We need a two-headed surgical ceiling light for hospitals refitting older operating theatres. Surgeons there complain that their own hands and heads throw shadows on the wound, and nurses that the lamps drift. Each head has to light the wound from a metre away, at 40,000 to 160,000 lx as IEC 60601-2-41 has it. Brightness, warm or cool white and spot size (roughly 150 to 250 mm) should be set at the lamp. Keep a head under 800 mm across.

Handling sells it. One hand, never more than 50 N, should put a head anywhere within a metre of height and aim it from straight down to level, and there it stays. Nobody should hit a cable stop while swinging it round the table. The surgeon's grip must come off with one hand (15 N at most) and survive the autoclave at 134 °C; everyone else needs something unsterile to hold. People will pull down on grip or rim with 100 N. No single fastener that fails may let a head come off. Heads and controls get wiped with disinfectant after every case, so IP42 for those.

It hangs under a flat concrete slab on six M12 studs on a 270 mm circle, and the whole lamp should stay under 85 kg. Mains is 100 to 240 V, and one blown supply mustn't darken both heads. Plan on 300 lamps a year at a middle price. We're a metalworking shop: small moulds pay for themselves, but a press tool or mould the size of a lamp head never will, and we can't emboss thin plastic film.

---

**Light that a hand can't block**

A few strong lamps lose much of their light when one is covered, so I spread 80 small LEDs over a 580 mm opening in a 700 mm head. Every beam must cross the axis a metre from the face. Eighty separately tilted seats would do that, at a great cost in machining. Instead, eight flat sectors of ten LEDs lean 7 degrees inward, and a stepped prism over each lens turns its beam the last 2 to 8 degrees. Boards and lenses stay flat and square.

Spot size could come from moving lenses. I prefer no mechanism: four sectors have 4 degree lenses, the four between have 9 degree ones, and fading from one set to the other changes the field. The price is that only half the LEDs are lit at either end of the range. Warm and cool strings are mixed in the same way.

Full power is 80 x 3 V x 0.3 A = 72 W, about 80 W with driver losses. The boards lie on a 4 mm aluminium carrier. If all the heat left through the back (0.38 m² at 8 W/m²K), the back would run some 26 K above the room, so I leave out a fan; the LEDs' own temperature is to be tested.

**Two arms on one ceiling fixing**

One stud circle means one spindle, with two hubs stacked on it. The swivel arms are 750 and 600 mm long, so the elbow axes pass 150 mm apart; the sockets and collars there are at most 54 mm across. A 750 mm spring arm follows each.

The worst case is 100 N on the far rim of the upper head at full stretch. With the weights that makes roughly 600 N m at the hub. Two 6010 bearings, 92.5 mm between centres, each see about 6.5 kN, against a static rating of 16 kN. The 40 x 70 x 3 steel box beam sees about 60 MPa, and yields at 355.

A plain cable would need stops in these joints. Slip rings at hub, elbow and yoke post remove them.

**Balance at every height**

Head, yoke and arm pull with an estimated 156 N m at level. A counterweight 300 mm behind the pivot would be 53 kg an arm, which the weight limit rules out. A gas spring loses force with age and is hard to trim on site. So I use steel springs inside the arm tube, pulling through a link on a pin 30 mm above the pivot: 156 / 0.03 = 5.2 kN.

As the arm rises, the link's lever grows relative to the load's, roughly in step with the springs' loss of force. The right rate is therefore near the force divided by the link's length, 5.2 kN / 120 mm = 43 N/mm. The outer spring gives 40 N/mm and, squeezed 111 mm, 4.4 kN. That is not enough alone, so an inner spring adds about 1 kN and brings the rate to 49 N/mm. Trimmed at the adjuster, the error stays near 5 N m. Friction and a small brake, about 11 N m by estimate, hold the rest. The outer spring's shear stress passes 900 MPa at the bottom stop, so it is chrome-silicon wire, whose fatigue life must still be worked out.

A parallel link keeps the front knuckle upright. The bottom stop is the link's rear pin landing in notches of the tube, so it doesn't depend on the springs.

**Aiming with little force**

A full fork round the head would be heavy and in the way. Two quarter-circle bows of 32 x 2 steel tube carry it from one side. The head sits 48 mm off the roll axis to offset the lower bow, and the tilt axis leans 3.4 degrees toward the head's centre of mass, so light brakes are enough. Internal teeth stop roll and tilt at 130 degrees each way, which protects the cable.

**Pivots with a second hold**

Each small pivot is a 30 mm journal in two flanged bushes, hung on a washer and circlip. If the circlip goes, the noses of the brake screws sit 1.5 mm deep in a track of the journal. The elbow also has a steel segment in a groove of its own. That groove is its weakest section: about 260 N m on 1,380 mm³ is 190 MPa; quenched and tempered 42CrMo4 yields at 650 or more.

If the upper hub's circlip goes, that hub comes to rest on the lower one. The lower hub would have nothing under it, so the spindle runs 7 mm further and carries a second circlip there, in a groove of its own. Both arms and a 100 N pull make about 800 N, or 4 MPa on the groove's edge. Even ten times that, as the hub drops 7 mm, is little for this steel.

**What hands touch**

The surgeon holds a PPSU sleeve, which stands the autoclave, pushed over a fixed aluminium post. A sprung button snaps into it. Hand force runs from post to inner beam to tilt pivot, not through the thin shell. Other staff hold a loop moulded into the keypad. Since we can't emboss film, the keys lie under a flat, soft polyurethane overlay that stretches.

**Mains and earth**

Two 100 W supplies, each with its own fuse, sit inside the canopy, so only 24 V enters the arms. The bushes insulate yoke and head, so an earth core runs through the slip rings to both.

**Making 300 a year**

Hubs, sockets and posts are turned from weldable steel and welded to beams and bows. Bezel and rear shell are spun from 1.5 mm aluminium, which needs only a former but wants open shapes and generous radii. The carrier is laser cut and folded. Knuckles are cast in aluminium, with stock left on the seats. The canopy is vacuum formed with draft. Masks, prism plates, arm covers, keypad shells and sterile sleeves are small enough to mould. Bearings, journal bushes, slip rings, lenses, supplies and standard screws are bought.

**Order of assembly**

Weldments are coated and bushed first. The light panel is built on the carrier and screwed into the bezel. The springs are preloaded in a jig and slid into the arm tube. On site the flange is levelled, the supplies wired and the canopy raised; then hubs, spring arms, yokes and heads follow downward, each joint clipped before the next is hung. Balance, height limit and brakes are set last.

**Check against the brief**

- Head under 800 mm: met, 700 mm, or about 740 mm over the tilt pivot's housing.
- 40,000 to 160,000 lx and a 150 to 250 mm spot: to be tested. I estimate 125 to 280 mm, with only 80,000 to 115,000 lx at the widest, which is still inside the standard's limits. The driver must cap every spot at 160,000 lx, else the narrow one could reach 115,000 x (280 / 125)² = 577,000 lx. Colour mixing and the shadows of hands and heads are also to be tested.
- Setting at the lamp: six keys are drawn on each yoke, but no driver or software yet.
- A metre of height: met. The lower head has 2 x 750 x sin 45° = 1,060 mm. Under a flat slab the upper one's limit nut is set to 39 degrees up, which leaves 750 x (sin 45° + sin 39°) = 1,002 mm. Tolerances can eat those 2 mm, so the nut must be set by measured travel; 40 degrees still clears the slab by 5 mm. A down tube 45 mm shorter would allow only 35 degrees, or 960 mm. The price of the longer one is that both heads hang lower.
- Straight down to level: met by the joints. Above about 38 degrees of lift the upper bow meets the spring arm if the yoke is turned under it. That stays open: the bow must be reshaped or hung some 75 mm lower.
- 50 N and staying put: lifting works out at 16 N m / 0.53 m = 30 N at the ends of travel, and aiming at an estimated 17 to 30 N. These and the sideways swing are to be tested.
- No cable stops: met at the three upright pivots, though heads and arms can still meet each other.
- Grip: 0.87 N/mm x 14 mm = 12 N at full press, but friction and the pull on the sleeve come on top. The total, against 15 N, and autoclave life are to be tested.
- 100 N pulls: the sections worked out hold; the full load path needs a proof load.
- No single fastener: met at the small pivots and both hubs, which have a second hold. Whether the parallel link holds the head if one of the spring arm's pivot pins breaks must be worked out. A broken balance spring doesn't free a head, but lets it sink to the bottom stop, so there staying put is missed. That could hurt a patient, so the arm needs a catch, which has to be worked out, unless a break test shows that the stacked coils still hold.
- IP42: to be tested. The knuckles' slots are open beyond their covers, but lie outside heads and controls.
- Disinfectant: to be tested on the PC cover and ABS keypad, which some kinds can crack; if they do, the plastic must change.
- Stud circle: met. The flange has six 15 mm holes on 270 mm, and the studs stand in an anchor ring for bolting to the slab, with anchors still to be chosen.
- 85 kg: missed, at an estimated 90 kg. A catch may bring some 1 kg more, so ceiling mount, hubs and beams must lose about 8 kg, which leaves 2 kg for errors in the estimate, and be worked out again.
- Mains and separate supplies: met, by a 100 to 240 V supply for each head. There is no battery; emergency power is the hospital's.
- Middle price: not costed.

The model that follows has neither the lighter parts nor a catch yet. Its release waits for both, and for the other open changes, sums and tests.

design.py (build123d, millimetres) builds the pieces and their assembly, and ends with product, the parts list, where each made piece names the folder of its shop programs. Part 1 of 3:

FILE: design.py
"""Twin-head LED surgical ceiling light."""
from collections import defaultdict
from math import asin, atan, atan2, cos, degrees, radians, sin, sqrt, tan

from build123d import *


SIDES = (0, 1)
SWING, ELBOW, LIFT = (137, 49), (101, -102), (21, 35)
YAW, ROLL, TILT = (122, 25), (42, 42), (14, 19)

# Ceiling mount
CEILING, SEAM_DROP = 1183, 293  # above the lamp's lowest point; from there to the upper hub
CANOPY_R, CANOPY_H, CANOPY_T, CANOPY_ROUND = 226, 160, 2, 8
CANOPY_HOLE, VENT_D, VENT_R, VENT_ANGLE = 101, 4, (100, 170), 80
RING_D, RING_H, RING_SCREW_Z = 144, 20, -13
PLATE_D, PLATE_T, FLANGE_DROP, FLANGE_BORE = 300, 12, 57, 82
STUD_CIRCLE, STUD_HOLE, ANCHOR_BORE, ANCHOR_HOLE = 270, 15, 232, 13  # six M12 ceiling studs
TUBE_L = SEAM_DROP - FLANGE_DROP
TUBE_BORE, CORD_Z = 84, 185
CORD_HOLE, GROMMET = 16, (12, 19, 10)  # its bore, head and length
COLLAR_D, COLLAR_H, SPOOL_H, SPINDLE_WAIST = 85, 28, 110, 56  # the spindle's seat in the tube
SPINDLE_D, SPINDLE_BORE, LEAD_GROOVE = 50, 32, (10, 6.5)  # both leads lie in the groove, under the bearings
SUPPLY, SUPPLY_Y, SUPPLY_HOLES, SUPPLY_BASE = (97, 129, 30), 120, (-50, 15), 2
TERMINAL_X, EARTH_X, GLAND_AT = (72, 102), -85, (85, -48)  # a fused terminal for each head

# Swivel arms
REACH = (750, 600)
HUB_D, HUB_H, HUB_SKIRT, SEAM = 100, 112, 27, 2
HUB_BRAKE_Z, HUB_BRAKE_ANGLE = -24, (113, 6)
HUB_PITCH = HUB_H + SEAM
BEAM_W, BEAM_H, BEAM_WALL, BEAM_CORNER = 40, 70, 3, 9
BEAM_Z, BEAM_SCREW_X = -69, (85, 145)  # the screws close the holes that vent the beam while it is welded
SOCKET_D, SOCKET_TOP, SOCKET_DROP, SOCKET_BRAKE_Z = 50, 170, 194, 70
SAFETY_D, SAFETY_TOP = 54, 46  # the collar that shuts the elbow's safety segment in
SEGMENT_X, SEGMENT_Z, SEGMENT_T = 10, 24, 4
BEARING_D, BEARING_W, BALL_CIRCLE, BEARING_Z = 80, 16, 65, (-16, -108.5)  # ball bearing 6010
HUB_SEAT, HUB_BORE, HUB_CAP_PLUG, SHIM_T = BEARING_D - 0.01, 72, 12, 1.5
HUB_GROOVE, CLIP_PITCH = (47, 2.15), 7  # circlip DIN 471; a second one lies so far below the lower hub's
DRUM_D, DRUM_W = 60, 15  # the hub's brake pads run on a drum, which bridges the lead groove
HUB_DUCT_D, HUB_DUCT_Z, CAP_WELL, CAP_GROOVE = 12, -84, 50, (76, 6)
SLIP_SPLIT, SLIP_ENDS, SLIP_LOCK_Z, SLIP_LOCK_ANGLE = 60, (-76, -32), -52, (300, 90)  # the hub's slip ring

# Every small pivot is a journal in two flanged bushes, with a tab washer and a circlip
JOURNAL_D, JOURNAL_BORE, JOURNAL_TAIL, SPIGOT_L, LOCK_DEPTH = 30, 14, 9, 45, 5
BUSH_D, BUSH_L, BUSH_FLANGE, HOUSING_Z = 34, 14, 2, 2.3  # bush ISO 3547
BUSH_ROUND = 2  # the radius under its flange; each seat is chamfered as much
ELBOW_SPAN, POST_SPAN, BOW_SPAN = 112, 66, 68  # over the bushes
RETAINER_BORE, CAP_PLUG, WASHER_D, KEYWAY_W = 43, 6, 42, 6
CAPSULE, ROTOR_D, STATOR_RING_H = (22, 26), 7.8, 8  # the capsule slip ring
GROOVE = (28.6, 1.6)  # circlip DIN 471

# Every brake is a hollow screw whose disc springs press a pad with 350 N. On a journal its nose runs in a track, and holds it if the circlip lets go
BRAKE_D, FINE_PITCH, BRAKE_L, HUB_BRAKE_L, BRAKE_KEY = 12, 1, 11.5, 19, (4, 5)
BRAKE_POCKET, BRAKE_PAD, PAD_OUT, TRACK_D, TRACK_W = (8.2, 6.5), (8, 4.9), 1, 25, 12.6

# Spring arm, from its rear pivot
ARM, ARM_W, ARM_TOP, ARM_BOTTOM = 750, 54, 27, -41
ARM_WALL, ARM_CORNER, LIFT_LIMIT = 3, (12, 9), 45  # under a flat ceiling the upper arm's limit nut is set to 39
KNUCKLE_X, KNUCKLE_Z, KNUCKLE_D = 60, 42, 54
TONGUE_R, TONGUE_W = 40, 40
COVER_R, COVER_L, COVER_T, CHEEK = 44, 86, 2.4, ARM_W / 2 + 2.5
EAR_R, EAR_Z, EAR_L, EAR_ROUND, STOP_NOTCH = 17.5, -2.5, 70, 7, 10
CONDUIT, CONDUIT_D, CONDUIT_WALL = (20.3, 20.3), 6, 1.5  # the harness has a duct of its own in a corner of the tube
WINDOW, WINDOW_X = (56, 28), (171, 617)  # over the limit nut and the adjuster, with the arm level
PIVOT_D, PIVOT_BUSH_D, PIVOT_GROOVE = 12, 16, (11.5, 1.1)  # circlip DIN 471
PIN_D, PIN_FIT, PIN_L, EYE_R = 8, 0.025, 55, 8.5
SLOT_X, SLOT_W, LOCK_Z, DUCT_Z, DUCT_D = -22, 11.5, 12, -14, 11  # inside the knuckle
LINK_W, LINK_T, LINK_WEB, LINK_EAR = 41, 2.5, -4.2, 56

# Counterbalance: 156 N m at level, from 5.3 kN on the lever; its springs, slide, pins and thread are greased
LEVER, PULL, PULL_T, PULL_EYE, PULL_BORE = 30, 120, 10, (10, 11), 10
CROSSHEAD_D, CROSSHEAD_TAIL, CROSSHEAD_NOSE, CROSSHEAD_SLOT = 28, 14, 44, (10.5, 11.5)
ROD_D, ROD_X, ROD_L = 12, 16, 530
SEAT_X, SEAT_D, SEAT_FLOOR, SEAT_SLOT, SEAT_WINDOW = 66, 47, 10, (12, 40), (40, 22)  # the seat's front leans on the tube's top wall
SEAT_PIN_D, SEAT_PIN_L, SEAT_PIN_X, SEAT_PIN_KEY, SEAT_FLAT = 14, 7, 76, 5, 21.5
LIFT_BRAKE_X, KEY_HOLE = 134, 6
GUIDE_D, GUIDE_BORE, GUIDE_L, SEAT_SPIGOT = 27, 25, 355, 8
CUP_X, CUP_T, CUP_SPIGOT, THRUST = 484, 6, 10, (17, 30, 4)  # a needle thrust bearing lies between cup and adjuster
ADJUSTER_D, ADJUSTER_X, ADJUSTER_H, ADJUSTER_STEP, TOMMY_D = 44, CUP_X + CUP_T + THRUST[2], 14, 14, 6.2
LIMIT_D, LIMIT_H, LIMIT_TOMMY_D = 26, 10, 4.2  # the height limit nut
SPRINGS = {"outer": (9, 46, 34, 508, 0), "inner": (4.5, 24, 64, 502, CUP_SPIGOT)}  # wire, outside, coils, free length, step

# Yoke
BOW_D, BOW_WALL, UPPER_R, LOWER_R = 32, 2, 470, 410
POST_END, BOW_Z, POST_BRAKE_Z = 130, 106, 24
HEAD_SHIFT, HEAD_RISE = 45, 48  # of the head from the post's axis, and from the roll axis
KNOB_L, KNOB_BOW, ROLL_END = 42, 20, 140
BOW_BORE, BOW_BRAKE_Z, ROLL_DUCT_Z = 18, 30, 96
TOOTH_ANGLE, TOOTH_H, STOP_T, STOP_BORE = 50, 9, 8, 32  # the journal's tooth meets that of a stop ring
ROLL_X = round(sqrt(LOWER_R**2 - (HEAD_RISE + SOCKET_D / 2) ** 2)) + KNOB_BOW
STOP_Z = BOW_SPAN + JOURNAL_TAIL + TOOTH_H - STOP_T / 2
BOW_LIMIT = 180 - TOOTH_ANGLE

# Keypad, from the middle of its back
PAD_X, PAD_Z = 464, -54
PAD_W, PAD_H, PAD_T, PAD_ARCH, PAD_SPLIT, PAD_WALL = 144, 146, 26, 4, 12, 2.5
GRIP, GRIP_Y = (104, 27), -33
PANEL, PANEL_Y, PANEL_T, PANEL_CORNER = (114, 53), 22, 0.3, 2
OVERLAY_T, GASKET_T, GASKET_GAP, GASKET_WINDOW = 0.2, 3, 1.8, (112, 66)  # they seal the keypad
SCREEN, SCREEN_AT, SCREEN_CORNER = (32, 35), (-29, 22), 1.5
PILOT_AT, PILOT_HOLE, KEY_D, KEY_OPENING = (-5, 36), 8.4, 10, 10.8
KEYS = [(24, 38), (11, 28), (37, 28), (24, 18), (11, 6), (37, 6)]
KEYMAT, KEYMAT_AT = (44, 50), (24, 22)
CONTROL, CONTROL_Y, CONTROL_Z, BOARD_T = (114, 64), 23, 12.4, 1.6
CONTROL_IN, CONTROL_OUT = (41, 50), (27, 50)  # its terminals
CONTROL_SCREWS = [(x, y) for x in (-52, 52) for y in (-4, 50)]
MOUNT_SCREWS = [(x, y) for x in (-63, 63) for y in (20, -12)]
GRIP_SCREWS = [(-58, -60), (58, -60)]
MOUNT, MOUNT_Y, MOUNT_T, PAD_DUCT = (138, 84), 22, 3, (20, -PAD_Z, CORD_HOLE)
PAD_EARTH, EARTH_WINDOW = (20, 26), (20, 31, 20)  # the yoke's earth screw in the plate, and the hole for its lug in the back
PAD_ROOM = PAD_T - PAD_WALL - CONTROL_Z - BOARD_T

# Head, from the middle of the bezel's face; the light goes toward +z and meets at the focus
HEAD_R, FACE_R, AXIS_Z, FOCUS = 350, 290, -66, 1000
MASS_Z = -45  # the tilt axis leans from the rim's seam through the head's centre of mass
SKIN, LAP, NOTCH_D, BOSS_D = 1.5, 6, 61, 56
BOSS_GROOVE, BOSS_GROOVE_Z = (54, 2), (19, 28)
TAPE_T, LAP_GAP, LAND_R, BACK_R, BACK_Z = 4, 2.8, 290, 100, -120  # the lap's seal and the back of the shell
SECTORS, DISH = 8, 7
LENS_ROWS = ((92, (0,)), (151, (-11.5, 11.5)), (208, (-15, 0, 15)), (266, (-17, -5.6, 5.6, 17)))  # radius, angles
COOL = (2, 3, 9)  # the lenses of a sector that give cool light
LENS_D, LENS_H, LENS_FACE, MASK_T = 35, 15, 33, 2
PRISM_T, PRISM_BASE, FACETS, INDEX = 2, 0.6, 6, 1.49  # a stepped prism on each lens turns its beam to the focus
PRISM_BARS = ((0, 1), (0, 2), (1, 3), (1, 4), (2, 4), (2, 5), (3, 6), (4, 7), (4, 8), (5, 9))
CENTRE_D, CENTRE_WALL = 135, 2.5
BELL_R, BELL_TOP, GRIP_R, HANDLE_TOP, SLEEVE_WALL = 41, 35, 16, 160, 2.5
BUTTON_D, BUTTON_Z, BUTTON_X, BUTTON_TRAVEL = 14, 17, (18, 45), 6
BUTTON_WAIST, BUTTON_FLOOR, KEEPER_X = 8, 4, 27
BUTTON_SPRING = (0.7, 10, 5, 22)  # wire, outside, coils, free length
GUIDE_SLOT, SLOT_R, SLOT_FLARE, RIB_Z = 3.4, 37, (20, 14), 8  # a flared slot leads the sleeve's rib, and so its hole to the button
HANDLE_CIRCLE, HANDLE_SPIGOT, PILLAR_H = 36, 50, 70
COVER_D, GLASS_T, GLASS_BORE, SEAL_T, SEAL_GAP = 598, 3, 52, 6, 4
RIM_SEAL, CENTRE_SEAL, CENTRE_TUBE = (COVER_D - 12, COVER_D), (HANDLE_SPIGOT, 84), (74, 80)  # bore, outside
CARRIER_T, CARRIER_BEND, ROOT_R, PETAL_R, SLIT = 4, 8, 62, 286, 4
TAB_R, TAB_END, TAB_W, TAB_HOLE, POST_R, POST_H = 290, 316, 40, 5, 304, 30  # the carrier's feet
MASK_SCREWS, MASK_HOLE, WIRE_AT, WIRE_HOLE = [(121, 0), (238, -36), (238, 36)], 4, (176, 0), (12, 22)
INNER_W, INNER_H, INNER_T, INNER_ENDS, BOSS_END = 60, 40, 4, (-312, 165), 116
INNER_NOTCH, INNER_BACK, NOTCH_R, DRIVER_HOLE = -250, (-170, 38), 10.5, 11  # what is left of its front and back walls
CLIP_AT, BOSS_SLOT = (8, -205), (34, 88)  # the slot in the boss's tail clears the carrier, and lets pliers reach the circlip
HEAD_EARTH = (-12, -186)  # the head's earth screw in the inner beam
FEED, FEED_Y, FEED_PITCH, FEED_LIFT, STANDOFF_D = (50, 110), 105, (40, 100), 8, 4.2  # the feed board
FEED_INLET, FEED_OUTLETS = 46, range(19, -45, -9)
GLASS_Z = -SKIN - SEAL_GAP - GLASS_T
APEX_Z = -SKIN - POST_H - TAB_R * tan(radians(DISH))
ROOT_Z = APEX_Z + ROOT_R * tan(radians(DISH))
INNER_Z = ROOT_Z - CARRIER_T - INNER_T
INNER_BORE = INNER_W - 2 * INNER_T
LAND_Z = -SKIN - POST_H - CARRIER_T - PILLAR_H
HANDLE_Z, CENTRE_RIM = -SKIN + CENTRE_WALL, GLASS_Z + GLASS_T + 1
PRISM_Z = BOARD_T + LENS_H
MASK_TOP = PRISM_Z + PRISM_T + 0.1 + MASK_T
LEAN = degrees(atan((MASS_Z - AXIS_Z) / HEAD_R))
SECTOR = Pos(0, 0, APEX_Z) * Rot(0, -DISH, 0)
SECTOR_TURNS = [Rot(0, 0, (k + 0.5) * 360 / SECTORS) for k in range(SECTORS)]
LENSES = [(r * cos(radians(a)), r * sin(radians(a))) for r, row in LENS_ROWS for a in row]

HARNESS = 4.5  # 3 x 0.75 mm2 in FEP for 24 V and earth, and 2 x 0.34 more from the keypad on
PITCH = {3: 0.5, 4: 0.7, 5: 0.8, 6: 1, 8: 1.25, 10: 1.5, 12: 1.75}
CLEAR = {3: 3.4, 4: 4.5, 5: 5.5, 6: 6.6}  # clearance holes, ISO 273
UP, DOWN = (Align.CENTER, Align.CENTER, Align.MIN), (Align.CENTER, Align.CENTER, Align.MAX)
FLIP, ALONG_X, ACROSS = Rot(180, 0, 0), Rot(0, 90, 0), Rot(90, 0, 0)


def radial(r, z, *angles):
    """Places on a round face, with z pointing out of it."""
    return [Rot(0, 0, a) * Pos(r, 0, z) * ALONG_X for a in angles]


def circle_of(d, count, start=0, z=0):
    return [Pos(d / 2 * cos(a), d / 2 * sin(a), z) for a in (radians(start + 360 * k / count) for k in range(count))]


def stroke(lift):
    """How far the crosshead's pin lies from the main pivot."""
    return LEVER * sin(radians(lift)) + sqrt(PULL**2 - (LEVER * cos(radians(lift))) ** 2)


def aim(x, y):
    """The way that the prism over a lens must rise, and its slope, for the beam to pass through the focus."""
    beam = ((SECTOR.inverse() * Pos(0, 0, FOCUS)).position - Vector(x, y, MASK_TOP)).normalized()
    return degrees(atan2(beam.Y, beam.X)), sqrt(1 - beam.Z**2) / (INDEX - beam.Z)


SEAT_END = stroke(LIFT_LIMIT) + CROSSHEAD_NOSE + LIMIT_H + SEAT_FLOOR
SPRING_ROOM = [stroke(lift) + CUP_X - SEAT_END for lift in LIFT]
STUDS, ANCHORS = circle_of(STUD_CIRCLE, 6), circle_of(STUD_CIRCLE, 6, 30)
SUPPLY_SCREWS = [Pos(0, way * (SUPPLY_Y + y)) for way in (1, -1) for y in SUPPLY_HOLES]
TERMINALS = [Pos(x, 0) for x in TERMINAL_X]
SPINDLE_SCREWS = [p for z in (COLLAR_H / 2, SPOOL_H - COLLAR_H / 2) for p in radial(HUB_D / 2 - 0.5, z, 60, 180, 300)]
CORD_HOLES = radial(HUB_D / 2, CORD_Z, 90, 270)
SPINDLE_END, LEAD_TOP = -SEAM - HUB_PITCH - HUB_H - CLIP_PITCH - 6, SLIP_ENDS[0] - SEAM
VENTS = [Rot(0, 0, VENT_ANGLE) * Pos(r, 0, CANOPY_T) for r in VENT_R]
RING_SCREWS = radial(HUB_D / 2 + 12, RING_SCREW_Z, 90, 210, 330)
HUB_BRAKES = [radial(HUB_D / 2, HUB_BRAKE_Z, a, a + 120, a + 240) for a in HUB_BRAKE_ANGLE]
DRUM_LOCK = radial(DRUM_D / 2, HUB_BRAKE_Z - 3.5, 0)[0]  # a key reaches it through a brake screw's hole
HUB_DUCT, CAP_SCREW = radial(HUB_D / 2, HUB_DUCT_Z, 0)[0], radial(HUB_D / 2, -HUB_H - HUB_SKIRT + HUB_CAP_PLUG / 2, 190)[0]
BEAM_SCREWS = [Pos(x, -BEAM_W / 2, BEAM_Z) * ACROSS for x in BEAM_SCREW_X]
SOCKET_BRAKE, SOCKET_DUCT = radial(SOCKET_D / 2, SOCKET_BRAKE_Z, 180)[0], radial(SOCKET_D / 2, SOCKET_TOP - 22, 180)[0]
SLIP_LOCKS = [radial(HUB_D / 2, SLIP_LOCK_Z, angle)[0] for angle in SLIP_LOCK_ANGLE]
SOCKET_LOCK, POST_LOCK = (radial(SOCKET_D / 2, span + JOURNAL_TAIL + 6, angle)[0] for span, angle in ((ELBOW_SPAN, 0), (POST_SPAN, 270)))
COLLAR_SCREWS = [radial(SAFETY_D / 2, z, 180)[0] for z in (20, 33)]
POST_BRAKES, POST_DUCT = radial(SOCKET_D / 2, POST_BRAKE_Z, 0, 120, 240), radial(SOCKET_D / 2, BOW_Z, 0)[0]
BOW_BRAKE, BOW_STOP = radial(SOCKET_D / 2, BOW_BRAKE_Z, 90)[0], radial(SOCKET_D / 2, STOP_Z, 90)[0]
BOSS_STOP, RING_THREAD = radial(INNER_BORE / 2, STOP_Z, 90)[0], radial(RETAINER_BORE / 2, 0, 90)[0]
ROLL_DUCTS = [radial(SOCKET_D / 2, z, a)[0] for z, a in ((ROLL_DUCT_Z, 180), (PAD_X + PAD_DUCT[0] + HEAD_SHIFT - ROLL_X, 270))]
KNOB_DUCT = radial(SOCKET_D / 2, -KNOB_BOW, 0)[0]
PIN_PLACES = [Pos(0, 0, z) * ACROSS for z in (LEVER, -LEVER)]
JOURNAL_SEAT = Pos(-KNUCKLE_X, 0, KNUCKLE_Z)
JOURNAL_LOCK = radial(JOURNAL_D / 2, LOCK_Z - KNUCKLE_Z, 0)[0]
SEAT_PINS = [Pos(SEAT_PIN_X, 0, 0) * Rot(a, 0, 0) * Pos(0, 0, SEAT_FLAT) for a in (90, -90)]
NOTCH_AT = (Rot(0, LIFT_LIMIT, 0) * Pos(LEVER, 0, (PIN_D - STOP_NOTCH) / 2)).position  # the link's pins land in the ears at the ends of the lift
STOP_NOTCHES = [Pos(x, 0, NOTCH_AT.Z) * ACROSS for x in (NOTCH_AT.X, ARM - NOTCH_AT.X)]
LIFT_BRAKE = radial(CROSSHEAD_D / 2 - 0.05 + PAD_OUT + BRAKE_L, LIFT_BRAKE_X, 225)[0]
LIFT_BRAKE_KEY = ALONG_X * LIFT_BRAKE * Pos(0, 0, 7)
ADJUSTER_HOLES = radial(ADJUSTER_D / 2, ADJUSTER_H / 2, *range(0, 360, 36))
LIMIT_LOCK, *LIMIT_HOLES = radial(LIMIT_D / 2, LIMIT_H / 2, *range(180, 540, 45))
CROSSHEAD_LOCK = radial(12, CROSSHEAD_NOSE - 10, 0)[0]
BEZEL_POSTS = [turn * Pos(POST_R, 0, -SKIN) for turn in SECTOR_TURNS]
HANDLE_SCREWS = circle_of(HANDLE_CIRCLE, 4, 45)
FEED_SCREWS = [(x * FEED_PITCH[0] / 2, y * FEED_PITCH[1] / 2) for x in (-1, 1) for y in (-1, 1)]
SHELL_SCREWS = [turn * Pos(POST_R, 0, LAND_Z - SKIN) * FLIP for turn in SECTOR_TURNS]
NOTCH = Pos(0, -HEAD_R, AXIS_Z) * Rot(LEAN, 0, 0) * ACROSS
BUTTON_HOLE, KEEPER = radial(BELL_R, BUTTON_Z, 0)[0], Pos(KEEPER_X, 0, BELL_TOP)


# Features that many pieces share
def turned(*outline, rounds=()):
    """A body of revolution about z from (radius, z) corners; rounds are (corner number, radius)."""
    with BuildPart() as part:
        with BuildSketch(Plane.XZ) as half:
            Polygon(*outline, align=None)
            for corner, radius in rounds:
                fillet(half.vertices().sort_by_distance((*outline[corner], 0))[0], radius)
        revolve(axis=Axis.Z)
    return part.part


def ring(bore, outside, z0, z1, edge=0):
    """A plain ring or rod, with its corners broken by edge."""
    a, b, e = bore / 2, outside / 2, edge
    inner = [(a + e, z1), (a, z1 - e), (a, z0 + e), (a + e, z0)] if bore else [(0, z1), (0, z0)]
    return turned(*dict.fromkeys([(b - e, z0), (b, z0 + e), (b, z1 - e), (b - e, z1), *inner]))


def skin(points, radius, thickness):
    """The section of a sheet whose one face runs through points, with the metal on its left."""
    with BuildSketch() as section:
        with BuildLine():
            FilletPolyline(*points, radius=radius)
            offset(amount=thickness, side=Side.LEFT)
        make_face()
    return section.sketch


def holes(d, depth, *places):
    with Locations(*places):
        Hole(d / 2, depth)


def blind_threads(d, depth, *places):
    """Tapped holes, drilled three pitches deeper than the thread."""
    holes(d, depth, *places)
    holes(d - PITCH[d], depth + 3 * PITCH[d], *places)


def sunk_holes(d, depth, *places):
    """Clearance holes for ISO 10642 screws."""
    with Locations(*places):
        CounterSinkHole(0.56 * d, 1.12 * d, depth, 90)


def boss(outside, pilot, foot, top):
    """A moulded screw boss, drafted from its foot to its top."""
    draft = abs(top - foot) * tan(radians(0.6))
    return turned((outside / 2 + draft, foot), (outside / 2, top), (pilot / 2, top), (pilot / 2 - draft, foot))


def housing(outside, end, span):
    """The body round a pivot: bush seats up to span, then room for the retainers."""
    a, b, c = BUSH_D / 2, RETAINER_BORE / 2, BUSH_ROUND
    return turned((a, HOUSING_Z + c), (a + c, HOUSING_Z), *outside, (b + 0.5, end), (b, end - 0.5), (b, span), (a + c, span), (a, span - c))


def barrel(end):
    r = SOCKET_D / 2
    return [(r - 0.5, HOUSING_Z), (r, HOUSING_Z + 0.5), (r, end - 0.5), (r - 0.5, end)]

def stem(span, end, *tracks):
    """A journal's outline from its shoulder on, with its tracks (middle, width) and the circlip's groove."""
    r, floor, z = JOURNAL_D / 2 - 0.025, GROOVE[0] / 2, span + BUSH_FLANGE + 2 * SHIM_T
    waists = [corner for at, w in tracks for corner in ((r, at - w / 2), (TRACK_D / 2, at - w / 2), (TRACK_D / 2, at + w / 2), (r, at + w / 2))]
    return [(r, 0), *waists, (r, z - GROOVE[1]), (floor, z - GROOVE[1]), (floor, z), (r, z), (r, end - 0.5), (r - 0.5, end)]


def key_hole(flats, z):
    """The sketch of a hexagon socket."""
    with BuildSketch(Plane.XY.offset(z)) as socket:
        RegularPolygon(flats / 2, 6, major_radius=False)
    return socket.sketch


def keyway(span):
    """For the washer's tab, so that the housing can't turn the circlip out of its groove."""
    return Pos(0, JOURNAL_D / 2 + 0.5, span + BUSH_FLANGE - 0.5) * ring(0, KEYWAY_W, 0, JOURNAL_TAIL)

def tooth():
    """A wedge from the axis toward -y."""
    with BuildSketch() as wedge:
        half = JOURNAL_D * tan(radians(TOOTH_ANGLE / 2))
        Polygon((0, 0), (-half, -JOURNAL_D), (half, -JOURNAL_D), align=None)
    return wedge.sketch


# Brakes, from the screw's nose
def make_brake_screw(length):
    with BuildPart() as part:
        add(ring(0, BRAKE_D, 0, length, 0.6))
        holes(*BRAKE_POCKET, (0, 0))
        holes(BRAKE_KEY[0] + 0.8, length - BRAKE_KEY[1], (0, 0))
        extrude(key_hole(BRAKE_KEY[0], 0), amount=length, mode=Mode.SUBTRACT)
    return part.part


def make_brake_pad():
    return ring(0, BRAKE_PAD[0], -PAD_OUT, BRAKE_PAD[1] - PAD_OUT, 0.3)


# Ceiling mount
def make_anchor_ring():
    with BuildPart() as part:
        add(ring(ANCHOR_BORE, PLATE_D, 0, PLATE_T))
        holes(12, PLATE_T, *STUDS)
        holes(ANCHOR_HOLE, PLATE_T, *ANCHORS)
    return part.part


def make_flange():
    with BuildPart() as part:
        add(ring(FLANGE_BORE, PLATE_D, 0, PLATE_T))
        holes(STUD_HOLE, PLATE_T, *STUDS)
        holes(4, PLATE_T, *SUPPLY_SCREWS, *TERMINALS, (EARTH_X, 0))
        holes(16, PLATE_T, GLAND_AT)
    return part.part


def make_down_tube():
    r, seat = HUB_D / 2, COLLAR_D / 2
    with BuildPart() as part:
        add(turned((seat, 0.5), (seat + 0.5, 0), (r - 0.5, 0), (r, 0.5), (r, TUBE_L), (TUBE_BORE / 2, TUBE_L), (TUBE_BORE / 2, SPOOL_H + 3),
                   (seat, SPOOL_H + 2)))
        sunk_holes(6, 10, *SPINDLE_SCREWS)
        holes(CORD_HOLE, 12, *CORD_HOLES)
    return part.part


def make_spindle():
    r, collar, neck, bore, end = SPINDLE_D / 2 - 0.01, COLLAR_D / 2 - 0.05, SPINDLE_WAIST / 2, SPINDLE_BORE / 2, SPINDLE_END
    with BuildPart() as part:
        add(turned((bore, end), (r - 1, end), (r, end + 1), (r, -0.5), (31, -0.5), (31, 1), (collar - 1, 1), (collar, 2), (collar, COLLAR_H), (neck, COLLAR_H),
                   (neck, SPOOL_H - COLLAR_H), (collar, SPOOL_H - COLLAR_H), (collar, SPOOL_H - 1), (collar - 1, SPOOL_H), (bore, SPOOL_H)))
        for side, drop in ((0, 0), (1, 0), (1, CLIP_PITCH)):
            floor = -SEAM - side * HUB_PITCH - HUB_H - drop
            add(ring(HUB_GROOVE[0], 60, floor, floor + HUB_GROOVE[1]), mode=Mode.SUBTRACT)
        blind_threads(6, 19, *SPINDLE_SCREWS)
        with BuildSketch(Plane.XZ.offset(LEAD_GROOVE[1] - SPINDLE_D / 2)), Locations((0, end)):
            SlotOverall(2 * (LEAD_TOP - end), LEAD_GROOVE[0], rotation=90)
        extrude(amount=-10, mode=Mode.SUBTRACT)
    return part.part


CANOPY_LINE = [(0, 0), (136, 0), (146, -4), (CANOPY_R - 18, -5), (CANOPY_R - 11, 22 - CANOPY_H), (CANOPY_R - 2.5, 16 - CANOPY_H),
               (CANOPY_R - CANOPY_T, -CANOPY_H)]


def make_canopy():
    with BuildPart() as part:
        with BuildSketch(Plane.XZ):
            add(skin(CANOPY_LINE, CANOPY_ROUND, CANOPY_T))
        revolve(axis=Axis.Z)
        holes(CANOPY_HOLE, 5, (0, 0))
        holes(VENT_D, 10, *VENTS)
    return part.part


def make_canopy_ring():
    r, bore, neck = RING_D / 2, HUB_D / 2 + 0.3, HUB_D / 2 + 12
    with BuildPart() as part:
        add(turned((bore, 0), (r, 0), (r, -7), (neck, -7), (neck, -RING_H), (bore, -RING_H), rounds=[(2, 4), (3, 2), (4, 3)]))
        holes(5, 14, *RING_SCREWS)
    return part.part


# Swivel arms
def make_hub(side, stock=0):
    r, seat, bore, end = HUB_D / 2, HUB_SEAT / 2 - stock, HUB_BORE / 2, -HUB_H - side * HUB_SKIRT
    top, low, lead = BEARING_Z[0], BEARING_Z[1] + BEARING_W, 0.5 + stock
    with BuildPart() as part:
        add(turned((r - 0.5, 0), (r, -0.5), (r, end + 0.5), (r - 0.5, end), (seat + lead, end), (seat, end + lead), (seat, low), (bore, low), (bore, top),
                   (seat, top), (seat, -lead), (seat + lead, 0)))
        holes(BRAKE_D, 16, *HUB_BRAKES[side])
        holes(HUB_DUCT_D, 16, HUB_DUCT)
        holes(6, 16, SLIP_LOCKS[side])
        if side:
            holes(5, 11, CAP_SCREW)
    return part.part


def make_brake_drum():
    with BuildPart() as part:
        add(ring(SPINDLE_D + 0.05, DRUM_D, HUB_BRAKE_Z - DRUM_W / 2, HUB_BRAKE_Z + DRUM_W / 2, 0.5))
        holes(4, 7, DRUM_LOCK)
    return part.part


def make_hub_cap():  # the leads turn into the spindle's bore in its well, and its screw sits in the groove
    r, plug, well, top = HUB_D / 2, BEARING_D / 2 - 0.1, CAP_WELL / 2, HUB_CAP_PLUG
    floor, low, high = CAP_GROOVE[0] / 2, (top - CAP_GROOVE[1]) / 2, (top + CAP_GROOVE[1]) / 2
    return turned((0, -4), (r, -4), (r, 0), (plug, 0), (plug, low), (floor, low), (floor, high), (plug, high), (plug, top - 1), (plug - 1, top), (well, top),
                  (well, 0), (0, 0), rounds=[(1, 3)])


def make_beam(side):
    with BuildPart() as part:
        with BuildSketch(Plane.YZ), Locations((0, BEAM_Z)):
            RectangleRounded(BEAM_W, BEAM_H, BEAM_CORNER)
            RectangleRounded(BEAM_W - 2 * BEAM_WALL, BEAM_H - 2 * BEAM_WALL, BEAM_CORNER - BEAM_WALL, mode=Mode.SUBTRACT)
        extrude(amount=REACH[side])
        holes(HUB_D, BEAM_H, (0, 0, BEAM_Z))
        holes(SOCKET_D, BEAM_H, (REACH[side], 0, BEAM_Z))
        holes(4, 5, *BEAM_SCREWS)
    return part.part


def make_socket():
    with BuildPart() as part:
        add(housing(barrel(SOCKET_TOP), SOCKET_TOP, ELBOW_SPAN))
        with Locations((SEGMENT_X - 0.2, 0, SEGMENT_Z)):
            Box(SOCKET_D, SOCKET_D, SEGMENT_T + 0.2, align=(Align.MIN, Align.CENTER, Align.MIN), mode=Mode.SUBTRACT)
        holes(BRAKE_D, 10, SOCKET_BRAKE)
        holes(4, 12, *COLLAR_SCREWS)
        holes(3, 10, SOCKET_LOCK)
        holes(CORD_HOLE, 10, SOCKET_DUCT)
    return part.part


def make_safety_segment():  # goes through the socket's slot into a groove of the journal
    with BuildPart() as part:
        with BuildSketch() as outline:
            Circle(SOCKET_D / 2 - 0.1)
            Circle(TRACK_D / 2 + 0.3, mode=Mode.SUBTRACT)
            split(bisect_by=Plane.YZ.offset(SEGMENT_X))
            fillet([v for v in outline.vertices() if v.X < SEGMENT_X + 0.1], 0.8)
        extrude(amount=SEGMENT_T)
    return part.part


def make_socket_collar():  # slides up the socket to bare the slot
    with BuildPart() as part:
        add(ring(SOCKET_D + 0.4, SAFETY_D, HOUSING_Z, SAFETY_TOP, 0.4))
        holes(CLEAR[4], 5, *COLLAR_SCREWS)
    return part.part


def make_cap():
    r, plug = SOCKET_D / 2, RETAINER_BORE / 2 + 0.25
    return turned((0, 2), (r, 2), (r, 0), (plug, 0), (plug, -2), (plug + 0.3, -2.5), (plug + 0.3, -3), (plug - 0.7, -CAP_PLUG), (plug - 1.7, -CAP_PLUG),
                  (plug - 1.9, 0), (0, 0), rounds=[(1, 1.2)])


def make_tab_washer():
    with BuildPart() as part:
        with BuildSketch():
            Circle(WASHER_D / 2)
            Circle(JOURNAL_D / 2 + 0.15, mode=Mode.SUBTRACT)
            with Locations((0, JOURNAL_D / 2 + 0.5)):
                Circle(KEYWAY_W / 2 - 0.3)
        extrude(amount=SHIM_T)
    return part.part


def make_stator_ring():  # centres the capsule; one screw pins the ring and clamps the capsule in it
    with BuildPart() as part:
        add(ring(CAPSULE[0] + 0.15, RETAINER_BORE - 0.15, -STATOR_RING_H / 2, STATOR_RING_H / 2, 0.5))
        holes(CLEAR[3], 12, *radial(RETAINER_BORE / 2, 0, 0))
    return part.part


# Spring arm
def knuckle_core():
    """The slot of the fork, and the duct that leads from it to the neck."""
    mouth = TONGUE_R + 10
    floor, lip = SLOT_W / 2, SLOT_W / 2 + (mouth - SLOT_X) * tan(radians(2))
    with BuildPart() as part:
        with BuildLine(Plane.XZ):
            FilletPolyline((-KNUCKLE_X, 0), (-KNUCKLE_X, DUCT_Z), (SLOT_X + 5, DUCT_Z), radius=9)
        with BuildSketch(), Locations((-KNUCKLE_X, 0)):
            Circle(DUCT_D / 2)
        sweep()
        with BuildSketch() as plan:
            Polygon((SLOT_X, -floor), (mouth, -lip), (mouth, lip), (SLOT_X, floor), align=None)
            fillet(plan.vertices().group_by(Axis.X)[0], 1.5)
        extrude(amount=mouth, both=True)
    return part.part


def knuckle_body(stock=0):
    """A round elbow that ends in a flat tongue."""
    r, half = KNUCKLE_D / 2, TONGUE_W / 2
    with BuildPart() as part:
        with BuildLine(Plane.XZ):
            FilletPolyline((-KNUCKLE_X, KNUCKLE_Z + stock), (-KNUCKLE_X, r - TONGUE_R + 1.5), (0, r - TONGUE_R + 1.5), radius=r + 3)
        with BuildSketch(Plane.XY.offset(KNUCKLE_Z + stock)), Locations((-KNUCKLE_X, 0)):
            Circle(r)
        sweep()
        with Locations(ACROSS, ACROSS * FLIP):
            add(turned((0, half), (COVER_R + 1.5, half), (COVER_R + 2.5, r + 1), (0, r + 1)), mode=Mode.SUBTRACT)
        add(ACROSS * turned((0, -half), (TONGUE_R - 0.7, -half), (TONGUE_R, 0), (TONGUE_R - 0.7, half), (0, half)))
    return part.part


def make_knuckle():
    with BuildPart() as part:
        add(knuckle_body())
        add(knuckle_core(), mode=Mode.SUBTRACT)
        holes(JOURNAL_D, SPIGOT_L + 1, JOURNAL_SEAT)
        holes(PIVOT_BUSH_D, TONGUE_W, ACROSS)
        holes(PIN_D - PIN_FIT, TONGUE_W, *PIN_PLACES)
        holes(6, 30, Pos(SLOT_X, 0, LOCK_Z) * ALONG_X)
    return part.part


ELBOW_TRACKS = [(SEGMENT_Z + SEGMENT_T / 2, SEGMENT_T + 1), (SOCKET_BRAKE_Z, TRACK_W)]
POST_TRACKS, BOW_TRACKS = [(POST_BRAKE_Z, TRACK_W)], [(BOW_BRAKE_Z, TRACK_W)]


def make_journal(span, tracks):
    spigot, bore, end = JOURNAL_D / 2 + 0.025, JOURNAL_BORE / 2, span + JOURNAL_TAIL
    with BuildPart() as part:
        add(turned((bore, -SPIGOT_L), (spigot - 1, -SPIGOT_L), (spigot, 2 - SPIGOT_L), (spigot, -1), *stem(span, end, *tracks), (bore, end)))
        holes(CLEAR[6], LOCK_DEPTH, JOURNAL_LOCK)
        add(keyway(span), mode=Mode.SUBTRACT)
    return part.part


def arm_section(inset=0):
    with BuildSketch() as section:
        with Locations((0, (ARM_TOP + ARM_BOTTOM) / 2)):
            Rectangle(ARM_W - 2 * inset, ARM_TOP - ARM_BOTTOM - 2 * inset)
        for row, radius in zip(section.vertices().group_by(Axis.Y)[::-1], ARM_CORNER):
            fillet([v for v in section.vertices() if abs(v.Y - row[0].Y) < 0.01], radius - inset)
    return section.sketch


def arm_hollow():
    """The room in the tube, less the wall round the harness's duct."""
    with BuildSketch() as hollow:
        add(arm_section(ARM_WALL))
        with Locations(CONDUIT):
            Circle(CONDUIT_D / 2 + CONDUIT_WALL, mode=Mode.SUBTRACT)
        fillet(hollow.vertices().sort_by_distance((*CONDUIT, 0))[:2], 0.6)
    return hollow.sketch


def arm_outline():
    """The tube from the side: its walls run on as ears at both ends."""
    with BuildSketch() as outline:
        with Locations((ARM / 2, EAR_Z)):
            SlotCenterToCenter(ARM, 2 * EAR_R)
            Rectangle(ARM - 2 * EAR_L, 100)
        fillet([v for v in outline.vertices() if abs(v.Y - EAR_Z) < EAR_R + 1 and EAR_R < v.X < ARM - EAR_R], EAR_ROUND)
    return outline.sketch


def make_arm_tube():
    with BuildPart() as part:
        with BuildSketch(Plane.YZ.offset(-EAR_R)):
            add(arm_section())
            add(arm_hollow(), mode=Mode.SUBTRACT)
            with Locations(CONDUIT):
                Circle(CONDUIT_D / 2, mode=Mode.SUBTRACT)
        extrude(amount=ARM + 2 * EAR_R)
        with BuildSketch(Plane.XZ):
            add(arm_outline())
        extrude(amount=ARM_W, both=True, mode=Mode.INTERSECT)
        holes(PIVOT_D, ARM_W, ACROSS, Pos(ARM, 0, 0) * ACROSS)
        holes(SEAT_PIN_D, 8, *SEAT_PINS)
        holes(STOP_NOTCH, ARM_W, *STOP_NOTCHES)
        holes(KEY_HOLE, 6, LIFT_BRAKE_KEY)
        with BuildSketch(Plane.XY.offset(ARM_TOP)), Locations(*[(x, 0) for x in WINDOW_X]):
            SlotOverall(*WINDOW)
        extrude(amount=-ARM_WALL, mode=Mode.SUBTRACT)
    return part.part


def make_pivot_pin():  # a circlip outside each ear holds it
    with BuildPart() as part:
        add(ring(0, PIVOT_D - 0.04, -CHEEK, CHEEK, 0.3))
        with Locations(Pos(), FLIP):
            add(ring(PIVOT_GROOVE[0], 2 * PIVOT_D, ARM_W / 2 + 0.1, ARM_W / 2 + 0.1 + PIVOT_GROOVE[1]), mode=Mode.SUBTRACT)
        blind_threads(3, 9, Pos(0, 0, CHEEK), Pos(0, 0, -CHEEK))
    return part.part


def make_pivot_bush():
    bore, body, flange = PIVOT_D / 2, PIVOT_BUSH_D / 2 + 0.02, (ARM_W - TONGUE_W) / 2 - ARM_WALL - 0.3
    return turned((bore, -10), (body - 0.5, -10), (body, -9), (body, 0), (11, 0), (11, flange), (bore + 0.5, flange), (bore, flange - 0.5))


def make_parallel_link():
    half, bend = LINK_W / 2, LINK_WEB + LINK_T
    with BuildPart() as part:
        with BuildSketch(Plane.YZ.offset(LINK_EAR)):
            add(skin([(half, EYE_R), (half, LINK_WEB), (-half, LINK_WEB), (-half, EYE_R)], LINK_T, LINK_T))
        extrude(amount=ARM - 2 * LINK_EAR)
        with BuildSketch(Plane.XZ.offset(half), Plane.XZ.offset(-half - LINK_T)):
            add(link_ears(bend))
        extrude(amount=LINK_T)
    return part.part


def link_ears(bend):
    with BuildSketch() as ears:
        Polygon((0, -EYE_R), (EYE_R, -EYE_R), (LINK_EAR - 4, bend), (LINK_EAR, bend), (LINK_EAR, EYE_R), (0, EYE_R), align=None)
        Circle(EYE_R)
        Circle(PIN_D / 2 + 0.05, mode=Mode.SUBTRACT)
        mirror(about=Plane.YZ.offset(ARM / 2))
    return ears.sketch


def make_pull_link():
    with BuildPart() as part:
        with BuildSketch() as outline:
            with Locations((PULL / 2, 0)):
                Rectangle(PULL, PULL_EYE[1])
            with Locations((0, 0), (PULL, 0)):
                Circle(PULL_EYE[0])
            fillet([v for v in outline.vertices() if abs(v.Y) > 1], 10)
        extrude(amount=PULL_T / 2, both=True)
        holes(PULL_BORE, PULL_T, (0, 0), (PULL, 0))
    return part.part


def make_crosshead():
    with BuildPart() as part:
        add(ring(0, CROSSHEAD_D - 0.1, -CROSSHEAD_TAIL, CROSSHEAD_NOSE, 1))
        with Locations((0, 0, CROSSHEAD_SLOT[1])):
            Box(CROSSHEAD_D, CROSSHEAD_SLOT[0], CROSSHEAD_NOSE, align=DOWN, mode=Mode.SUBTRACT)
        holes(ROD_D, CROSSHEAD_NOSE - CROSSHEAD_SLOT[1], (0, 0, CROSSHEAD_NOSE))
        holes(PIN_D - PIN_FIT, CROSSHEAD_D, ACROSS)
        holes(5, 11, CROSSHEAD_LOCK)
    return part.part


def make_spring_seat():
    r, bore, floor, spigot, top = SEAT_D / 2, CROSSHEAD_D / 2, SEAT_END - SEAT_FLOOR, GUIDE_D / 2, SEAT_END + SEAT_SPIGOT
    with BuildPart() as part:
        add(turned((bore, SEAT_X + 1), (bore + 1, SEAT_X), (r - 1, SEAT_X), (r, SEAT_X + 1), (r, SEAT_END - 0.5), (r - 0.5, SEAT_END), (spigot, SEAT_END),
                   (spigot, top), (GUIDE_BORE / 2, top), (GUIDE_BORE / 2, SEAT_END), (ROD_D / 2 + 0.5, SEAT_END), (ROD_D / 2 + 0.5, floor), (bore, floor)))
        with BuildSketch(Plane.YZ), Locations((0, SEAT_X)):
            SlotOverall(2 * SEAT_SLOT[1], SEAT_SLOT[0], rotation=90)
            with Locations((0, WINDOW_X[0] - SEAT_X)):
                SlotOverall(*SEAT_WINDOW, rotation=90)
        extrude(amount=-r, mode=Mode.SUBTRACT)
        with BuildSketch(Plane.YZ), Locations(*[(way * (SEAT_FLAT + 6), SEAT_X) for way in (1, -1)]):
            SlotOverall(2 * (SEAT_PIN_X - SEAT_X + SEAT_PIN_D), 12, rotation=90)
        extrude(amount=r, both=True, mode=Mode.SUBTRACT)
        holes(BRAKE_D, SEAT_D, Pos(0, 0, SEAT_PIN_X) * ACROSS)
        holes(BRAKE_D, 15, LIFT_BRAKE)
    return part.part

def make_seat_pin():  # screwed home on a flat of the seat, its shoulder fills the tube's wall
    r, shank, relief, top = SEAT_PIN_D / 2 - 0.025, BRAKE_D / 2, BRAKE_D / 2 - 0.75, ARM_W / 2 - SEAT_FLAT
    with BuildPart() as part:
        add(turned((0, -SEAT_PIN_L), (shank - 0.6, -SEAT_PIN_L), (shank, 0.6 - SEAT_PIN_L), (shank, -1.6), (relief, -1.6), (relief, 0), (r, 0), (r, top - 0.2),
                   (r - 0.2, top), (0, top)))
        extrude(key_hole(SEAT_PIN_KEY, 0), amount=SEAT_PIN_L, both=True, mode=Mode.SUBTRACT)
    return part.part


def make_balance_spring(kind, side):
    wire, outside, coils, free, step = SPRINGS[kind]
    return ring(outside - 2 * wire, outside, 0, SPRING_ROOM[side] - step)

def make_spring_guide():  # lies between the springs, and keeps them straight, apart, and off the rod's thread and the tube's walls
    return ring(GUIDE_BORE, GUIDE_D, -GUIDE_L, 0)


def make_spring_cup():
    r, bore, spigot, end = ADJUSTER_D / 2, THRUST[0] / 2 + 0.1, GUIDE_BORE / 2 - 0.05, -CUP_SPIGOT
    return turned((bore, end), (spigot - 0.5, end), (spigot, end + 1), (spigot, 0), (r - 0.5, 0), (r, 0.5), (r, CUP_T - 0.5), (r - 0.5, CUP_T), (bore, CUP_T))


def make_adjuster():
    r, spigot, step = ADJUSTER_D / 2, THRUST[0] / 2 - 0.05, -ADJUSTER_STEP
    with BuildPart() as part:
        add(turned((ROD_D / 2, step), (spigot - 0.5, step), (spigot, step + 0.5), (spigot, 0), (r - 0.5, 0), (r, 0.5), (r, ADJUSTER_H - 1), (r - 1, ADJUSTER_H),
                   (ROD_D / 2, ADJUSTER_H)))
        holes(TOMMY_D, 9, *ADJUSTER_HOLES)
        holes(5, 18, ADJUSTER_HOLES[5])
    return part.part


def make_limit_nut():  # screwed forward on site, it ends the lift before a low ceiling does
    with BuildPart() as part:
        add(turned((ROD_D / 2, 0), (LIMIT_D / 2 - 0.5, 0), (LIMIT_D / 2, 0.5), (LIMIT_D / 2, LIMIT_H - 0.5), (LIMIT_D / 2 - 0.5, LIMIT_H), (ROD_D / 2, LIMIT_H)))
        holes(LIMIT_TOMMY_D, 4.5, *LIMIT_HOLES)
        holes(5, 9, LIMIT_LOCK)
    return part.part


def make_window_plug():
    (length, width), edge = WINDOW, WINDOW[1] / 2
    with BuildPart() as part:
        with BuildSketch():
            SlotOverall(length + 5, width + 4)
        extrude(amount=1.5)
        with BuildSketch():
            SlotOverall(length - 0.3, width - 0.3)
            SlotOverall(length - 3.3, width - 3.3, mode=Mode.SUBTRACT)
        extrude(amount=-2.5)
        with BuildSketch(Plane.YZ):  # a barb under each long side
            Polygon((edge - 1.65, 0), (edge - 1.65, -5.2), (edge - 0.6, -5.2), (edge + 0.6, -3.8), (edge + 0.6, -3.2), (edge - 0.15, -3.2), (edge - 0.15, 0), align=None)
            mirror(about=Plane.YZ)
        extrude(amount=10, both=True)
    return part.part


def cover_body(hand, inset=0):
    """A round cheek that runs out along the tube; its rim lies on z = 0."""
    top, depth = ARM_TOP + 3.5, CHEEK + COVER_T
    with BuildPart() as part:
        with BuildSketch() as outline:
            Circle(COVER_R - inset)
            Polygon((0, inset - COVER_R), (COVER_L - inset, inset - COVER_R), (COVER_L - inset, top - inset), (0, top - inset), align=None)
            fillet([v for v in outline.vertices() if abs(v.Y - top + inset) < 0.01 and v.X < COVER_R], 45 + inset)
            fillet(outline.vertices().group_by(Axis.X)[-1], 4 - inset)
            if hand < 0:
                mirror(about=Plane.XZ, mode=Mode.REPLACE)
        extrude(amount=depth - inset, dir=(0, 0, 1), taper=1)
        fillet(part.edges().group_by(Axis.Z)[-1], 3.2 - inset)
    return part.part


def make_cover(hand):
    with BuildPart() as part:
        add(cover_body(hand))
        add(cover_body(hand, COVER_T), mode=Mode.SUBTRACT)
        with BuildSketch():  # the knuckle's way
            Polygon((1, 0), (29, 53), (-60, 53), (-60, -53), (29, -53), align=None)
        extrude(amount=TONGUE_W / 2 + 1.5, taper=2, mode=Mode.SUBTRACT)
        with BuildSketch(Plane(origin=(COVER_L - 6, 0, 0), x_dir=(0, 0, -hand), z_dir=(1, 0, 0))):
            add(arm_section(-0.2))
        extrude(amount=10, mode=Mode.SUBTRACT)
        sunk_holes(3, 5, (0, 0, CHEEK + COVER_T))
    return part.part


# Yoke
def make_post():
    with BuildPart() as part:
        add(housing(barrel(POST_END), POST_END, POST_SPAN))
        holes(BRAKE_D, 10, *POST_BRAKES)
        holes(3, 10, POST_LOCK)
        holes(CORD_HOLE, 10, POST_DUCT)
    return part.part


def make_roll_housing():
    with BuildPart() as part:
        add(housing(barrel(ROLL_END), ROLL_END, BOW_SPAN))
        holes(BRAKE_D, 10, BOW_BRAKE)
        holes(CLEAR[5], 10, BOW_STOP)
        holes(CORD_HOLE, 10, *ROLL_DUCTS)
    return part.part


def bow_angles(radius, rise):
    """Where a bow begins and ends, from its upright axis."""
    return degrees(asin(15 / radius)), 90 - degrees(asin((rise + 15) / radius))


def make_bow(radius, rise=0):
    """A quarter circle from +z to +x, coped to a sleeve at each end."""
    start, end = bow_angles(radius, rise)
    with BuildPart() as part:
        with BuildSketch(Plane(origin=(0, 0, 0), x_dir=(sin(radians(start)), 0, cos(radians(start))),
                               z_dir=(cos(radians(start)), 0, -sin(radians(start))))), Locations((radius, 0)):
            Circle(BOW_D / 2)
            Circle(BOW_D / 2 - BOW_WALL, mode=Mode.SUBTRACT)
        revolve(axis=Axis.Y, revolution_arc=end - start)
        holes(SOCKET_D, BOW_D, (0, 0, radius), Pos(radius, 0, rise) * ALONG_X)
    return part.part


def make_bow_journal():
    r, room, bore, end = SOCKET_D / 2, RETAINER_BORE / 2, BOW_BORE / 2, BOW_SPAN + JOURNAL_TAIL
    with BuildPart() as part:
        add(turned((room, 0.5 - KNOB_L), (room + 0.5, -KNOB_L), (r - 0.5, -KNOB_L), (r, 0.5 - KNOB_L), (r, -0.5), (r - 0.5, 0),
                   *stem(BOW_SPAN, end + TOOTH_H, *BOW_TRACKS), (bore, end + TOOTH_H), (bore, -8), (room, -8)))
        with BuildSketch(Plane.XY.offset(end)):
            Circle(r)
            add(tooth(), mode=Mode.SUBTRACT)
        extrude(amount=TOOTH_H, mode=Mode.SUBTRACT)
        add(keyway(BOW_SPAN), mode=Mode.SUBTRACT)
        holes(CORD_HOLE, 10, KNOB_DUCT)
    return part.part


def stop_outline():
    """A ring with an inward tooth; it lies against the housing behind the tooth, where its screw draws it."""
    with BuildSketch() as outline:
        with Locations((0, 0.2)):
            Circle(RETAINER_BORE / 2 - 0.2)
        Circle(STOP_BORE / 2, mode=Mode.SUBTRACT)
        add(Rot(0, 0, 180) * tooth() & Circle(STOP_BORE / 2 + 1, mode=Mode.PRIVATE))
        Circle(BOW_BORE / 2 + 0.5, mode=Mode.SUBTRACT)
    return outline.sketch


def make_stop_ring():
    with BuildPart() as part:
        extrude(stop_outline(), amount=STOP_T / 2, both=True)
        holes(5, 13, RING_THREAD)
    return part.part


def make_keypad_plate():
    with BuildPart() as part:
        with BuildSketch(), Locations((0, MOUNT_Y)):
            RectangleRounded(*MOUNT, 8)
        extrude(amount=-MOUNT_T)
        holes(4, 5, *MOUNT_SCREWS)
        holes(PAD_DUCT[2], 5, PAD_DUCT[:2])
        holes(3, 5, PAD_EARTH)
    return part.part


def keypad_outline(inset=0):
    x, y = PAD_W / 2 - inset, PAD_H / 2 - inset
    with BuildSketch() as outline:
        with BuildLine():
            Polyline((-x, y - PAD_ARCH), (-x, -y), (x, -y), (x, y - PAD_ARCH))
            ThreePointArc((x, y - PAD_ARCH), (0, y), (-x, y - PAD_ARCH))
        make_face()
        fillet(outline.vertices(), 13 - inset)
    return outline.sketch


def keypad_body(face, inset=0):
    """Half of the keypad from its rim to the face at that z, with the opening of the loop grip."""
    way, rim = (1, PAD_SPLIT) if face > PAD_SPLIT else (-1, PAD_SPLIT - GASKET_GAP)
    depth, split = abs(face - rim) - inset, Plane.XY.offset(rim)
    with BuildPart() as part:
        with BuildSketch(split):
            add(keypad_outline(inset))
        extrude(amount=depth, dir=(0, 0, way), taper=2)
        with BuildSketch(split), Locations((0, GRIP_Y)):
            RectangleRounded(GRIP[0] + 2 * inset, GRIP[1] + 2 * inset, 5 + inset)
        extrude(amount=depth, dir=(0, 0, way), taper=-2, mode=Mode.SUBTRACT)
        fillet(part.edges().group_by(Axis.Z)[-1 if way > 0 else 0], 3.5 - inset)
    return part.part


def make_keypad_gasket():  # the bosses meet through it, and so set its squeeze
    with BuildPart() as part:
        with BuildSketch():
            add(keypad_outline())
            with Locations((0, GRIP_Y)):
                RectangleRounded(*GRIP, 5, mode=Mode.SUBTRACT)
            with Locations((0, CONTROL_Y + 1)):
                RectangleRounded(*GASKET_WINDOW, 3, mode=Mode.SUBTRACT)
        extrude(amount=GASKET_T)
        holes(7.8, 2 * GASKET_T, *MOUNT_SCREWS, *GRIP_SCREWS)
    return part.part


def panel_openings():
    with BuildSketch() as openings:
        with Locations(SCREEN_AT):
            RectangleRounded(*SCREEN, SCREEN_CORNER)
        with Locations(*KEYS):
            Circle(KEY_OPENING / 2)
        with Locations(PILOT_AT):
            Circle(PILOT_HOLE / 2)
    return openings.sketch


def make_keypad_front():
    floor = PAD_T - PAD_WALL
    with BuildPart() as part:
        add(keypad_body(PAD_T))
        add(keypad_body(PAD_T, PAD_WALL), mode=Mode.SUBTRACT)
        with BuildSketch(Plane.XY.offset(PAD_T)), Locations((0, PANEL_Y)):
            RectangleRounded(PANEL[0] + 0.6, PANEL[1] + 0.6, PANEL_CORNER + 0.3)
        extrude(amount=-PANEL_T - OVERLAY_T, mode=Mode.SUBTRACT)
        extrude(Pos(0, 0, floor) * panel_openings(), amount=PAD_WALL, mode=Mode.SUBTRACT)
        with Locations(*MOUNT_SCREWS, *GRIP_SCREWS):
            add(boss(7, 2.8, floor, PAD_SPLIT))
        with Locations(*CONTROL_SCREWS):
            add(boss(5.8, 2.3, floor, CONTROL_Z + BOARD_T))
    return part.part


def make_keypad_back():
    with BuildPart() as part:
        add(keypad_body(0))
        add(keypad_body(0, PAD_WALL), mode=Mode.SUBTRACT)
        with Locations(*MOUNT_SCREWS, *GRIP_SCREWS):
            add(turned((0, PAD_WALL), (3.9, PAD_WALL), (3.7, PAD_SPLIT), (0, PAD_SPLIT)))
            add(turned((0, 0), (2, 0), (2.2, PAD_SPLIT), (0, PAD_SPLIT)), mode=Mode.SUBTRACT)
        holes(PAD_DUCT[2], 3, PAD_DUCT[:2])
        holes(EARTH_WINDOW[2], 3, EARTH_WINDOW[:2])
    return part.part


def make_membrane():
    with BuildPart() as part:
        with BuildSketch():
            with Locations((0, PANEL_Y)):
                RectangleRounded(*PANEL, PANEL_CORNER)
            add(panel_openings(), mode=Mode.SUBTRACT)
        extrude(amount=PANEL_T)
    return part.part


def make_overlay():  # clear and unbroken: the keys are pressed and the display is read through it
    with BuildPart() as part:
        with BuildSketch(), Locations((0, PANEL_Y)):
            RectangleRounded(*PANEL, PANEL_CORNER)
        extrude(amount=OVERLAY_T)
    return part.part


def make_keymat():
    """Six keys on a web, whose frame stands on the board; a plunger under each key works its switch."""
    top, face = PAD_ROOM, PAD_ROOM + PAD_WALL - OVERLAY_T
    with BuildPart() as part:
        with BuildSketch(), Locations(KEYMAT_AT):
            RectangleRounded(*KEYMAT, 3)
        extrude(amount=top - 1.5)
        with BuildSketch(), Locations(KEYMAT_AT):
            RectangleRounded(KEYMAT[0] - 4, KEYMAT[1] - 4, 1)
        extrude(amount=top - 2.5, mode=Mode.SUBTRACT)
        with BuildSketch(Plane.XY.offset(top - 1.5)), Locations(KEYMAT_AT):
            RectangleRounded(*KEYMAT, 3)
            RectangleRounded(KEYMAT[0] - 4, KEYMAT[1] - 4, 1, mode=Mode.SUBTRACT)
        extrude(amount=1.5)
        with Locations(*KEYS):
            add(turned((0, 5.25), (2, 5.25), (2.5, top - 2), (KEY_D / 2, top - 2), (KEY_D / 2 - 0.2, face), (0, face), rounds=[(4, 1)]))
    return part.part


def plain_board(size, screws, y=0):
    with BuildPart() as part:
        with BuildSketch(), Locations((0, y)):
            RectangleRounded(*size, 3)
        extrude(amount=BOARD_T)
        holes(3.2, 2, *screws)
    return part.part


def make_control_board():
    return plain_board(CONTROL, CONTROL_SCREWS, CONTROL_Y)


def make_feed_board():
    return plain_board(FEED, FEED_SCREWS)


# Head
SKIRT_R = HEAD_R - SKIN - LAP_GAP
BEZEL_LINE = [(FACE_R, -SKIN), (318, -SKIN), (SKIRT_R - SKIN, AXIS_Z + LAP + 4), (SKIRT_R - SKIN, AXIS_Z)]
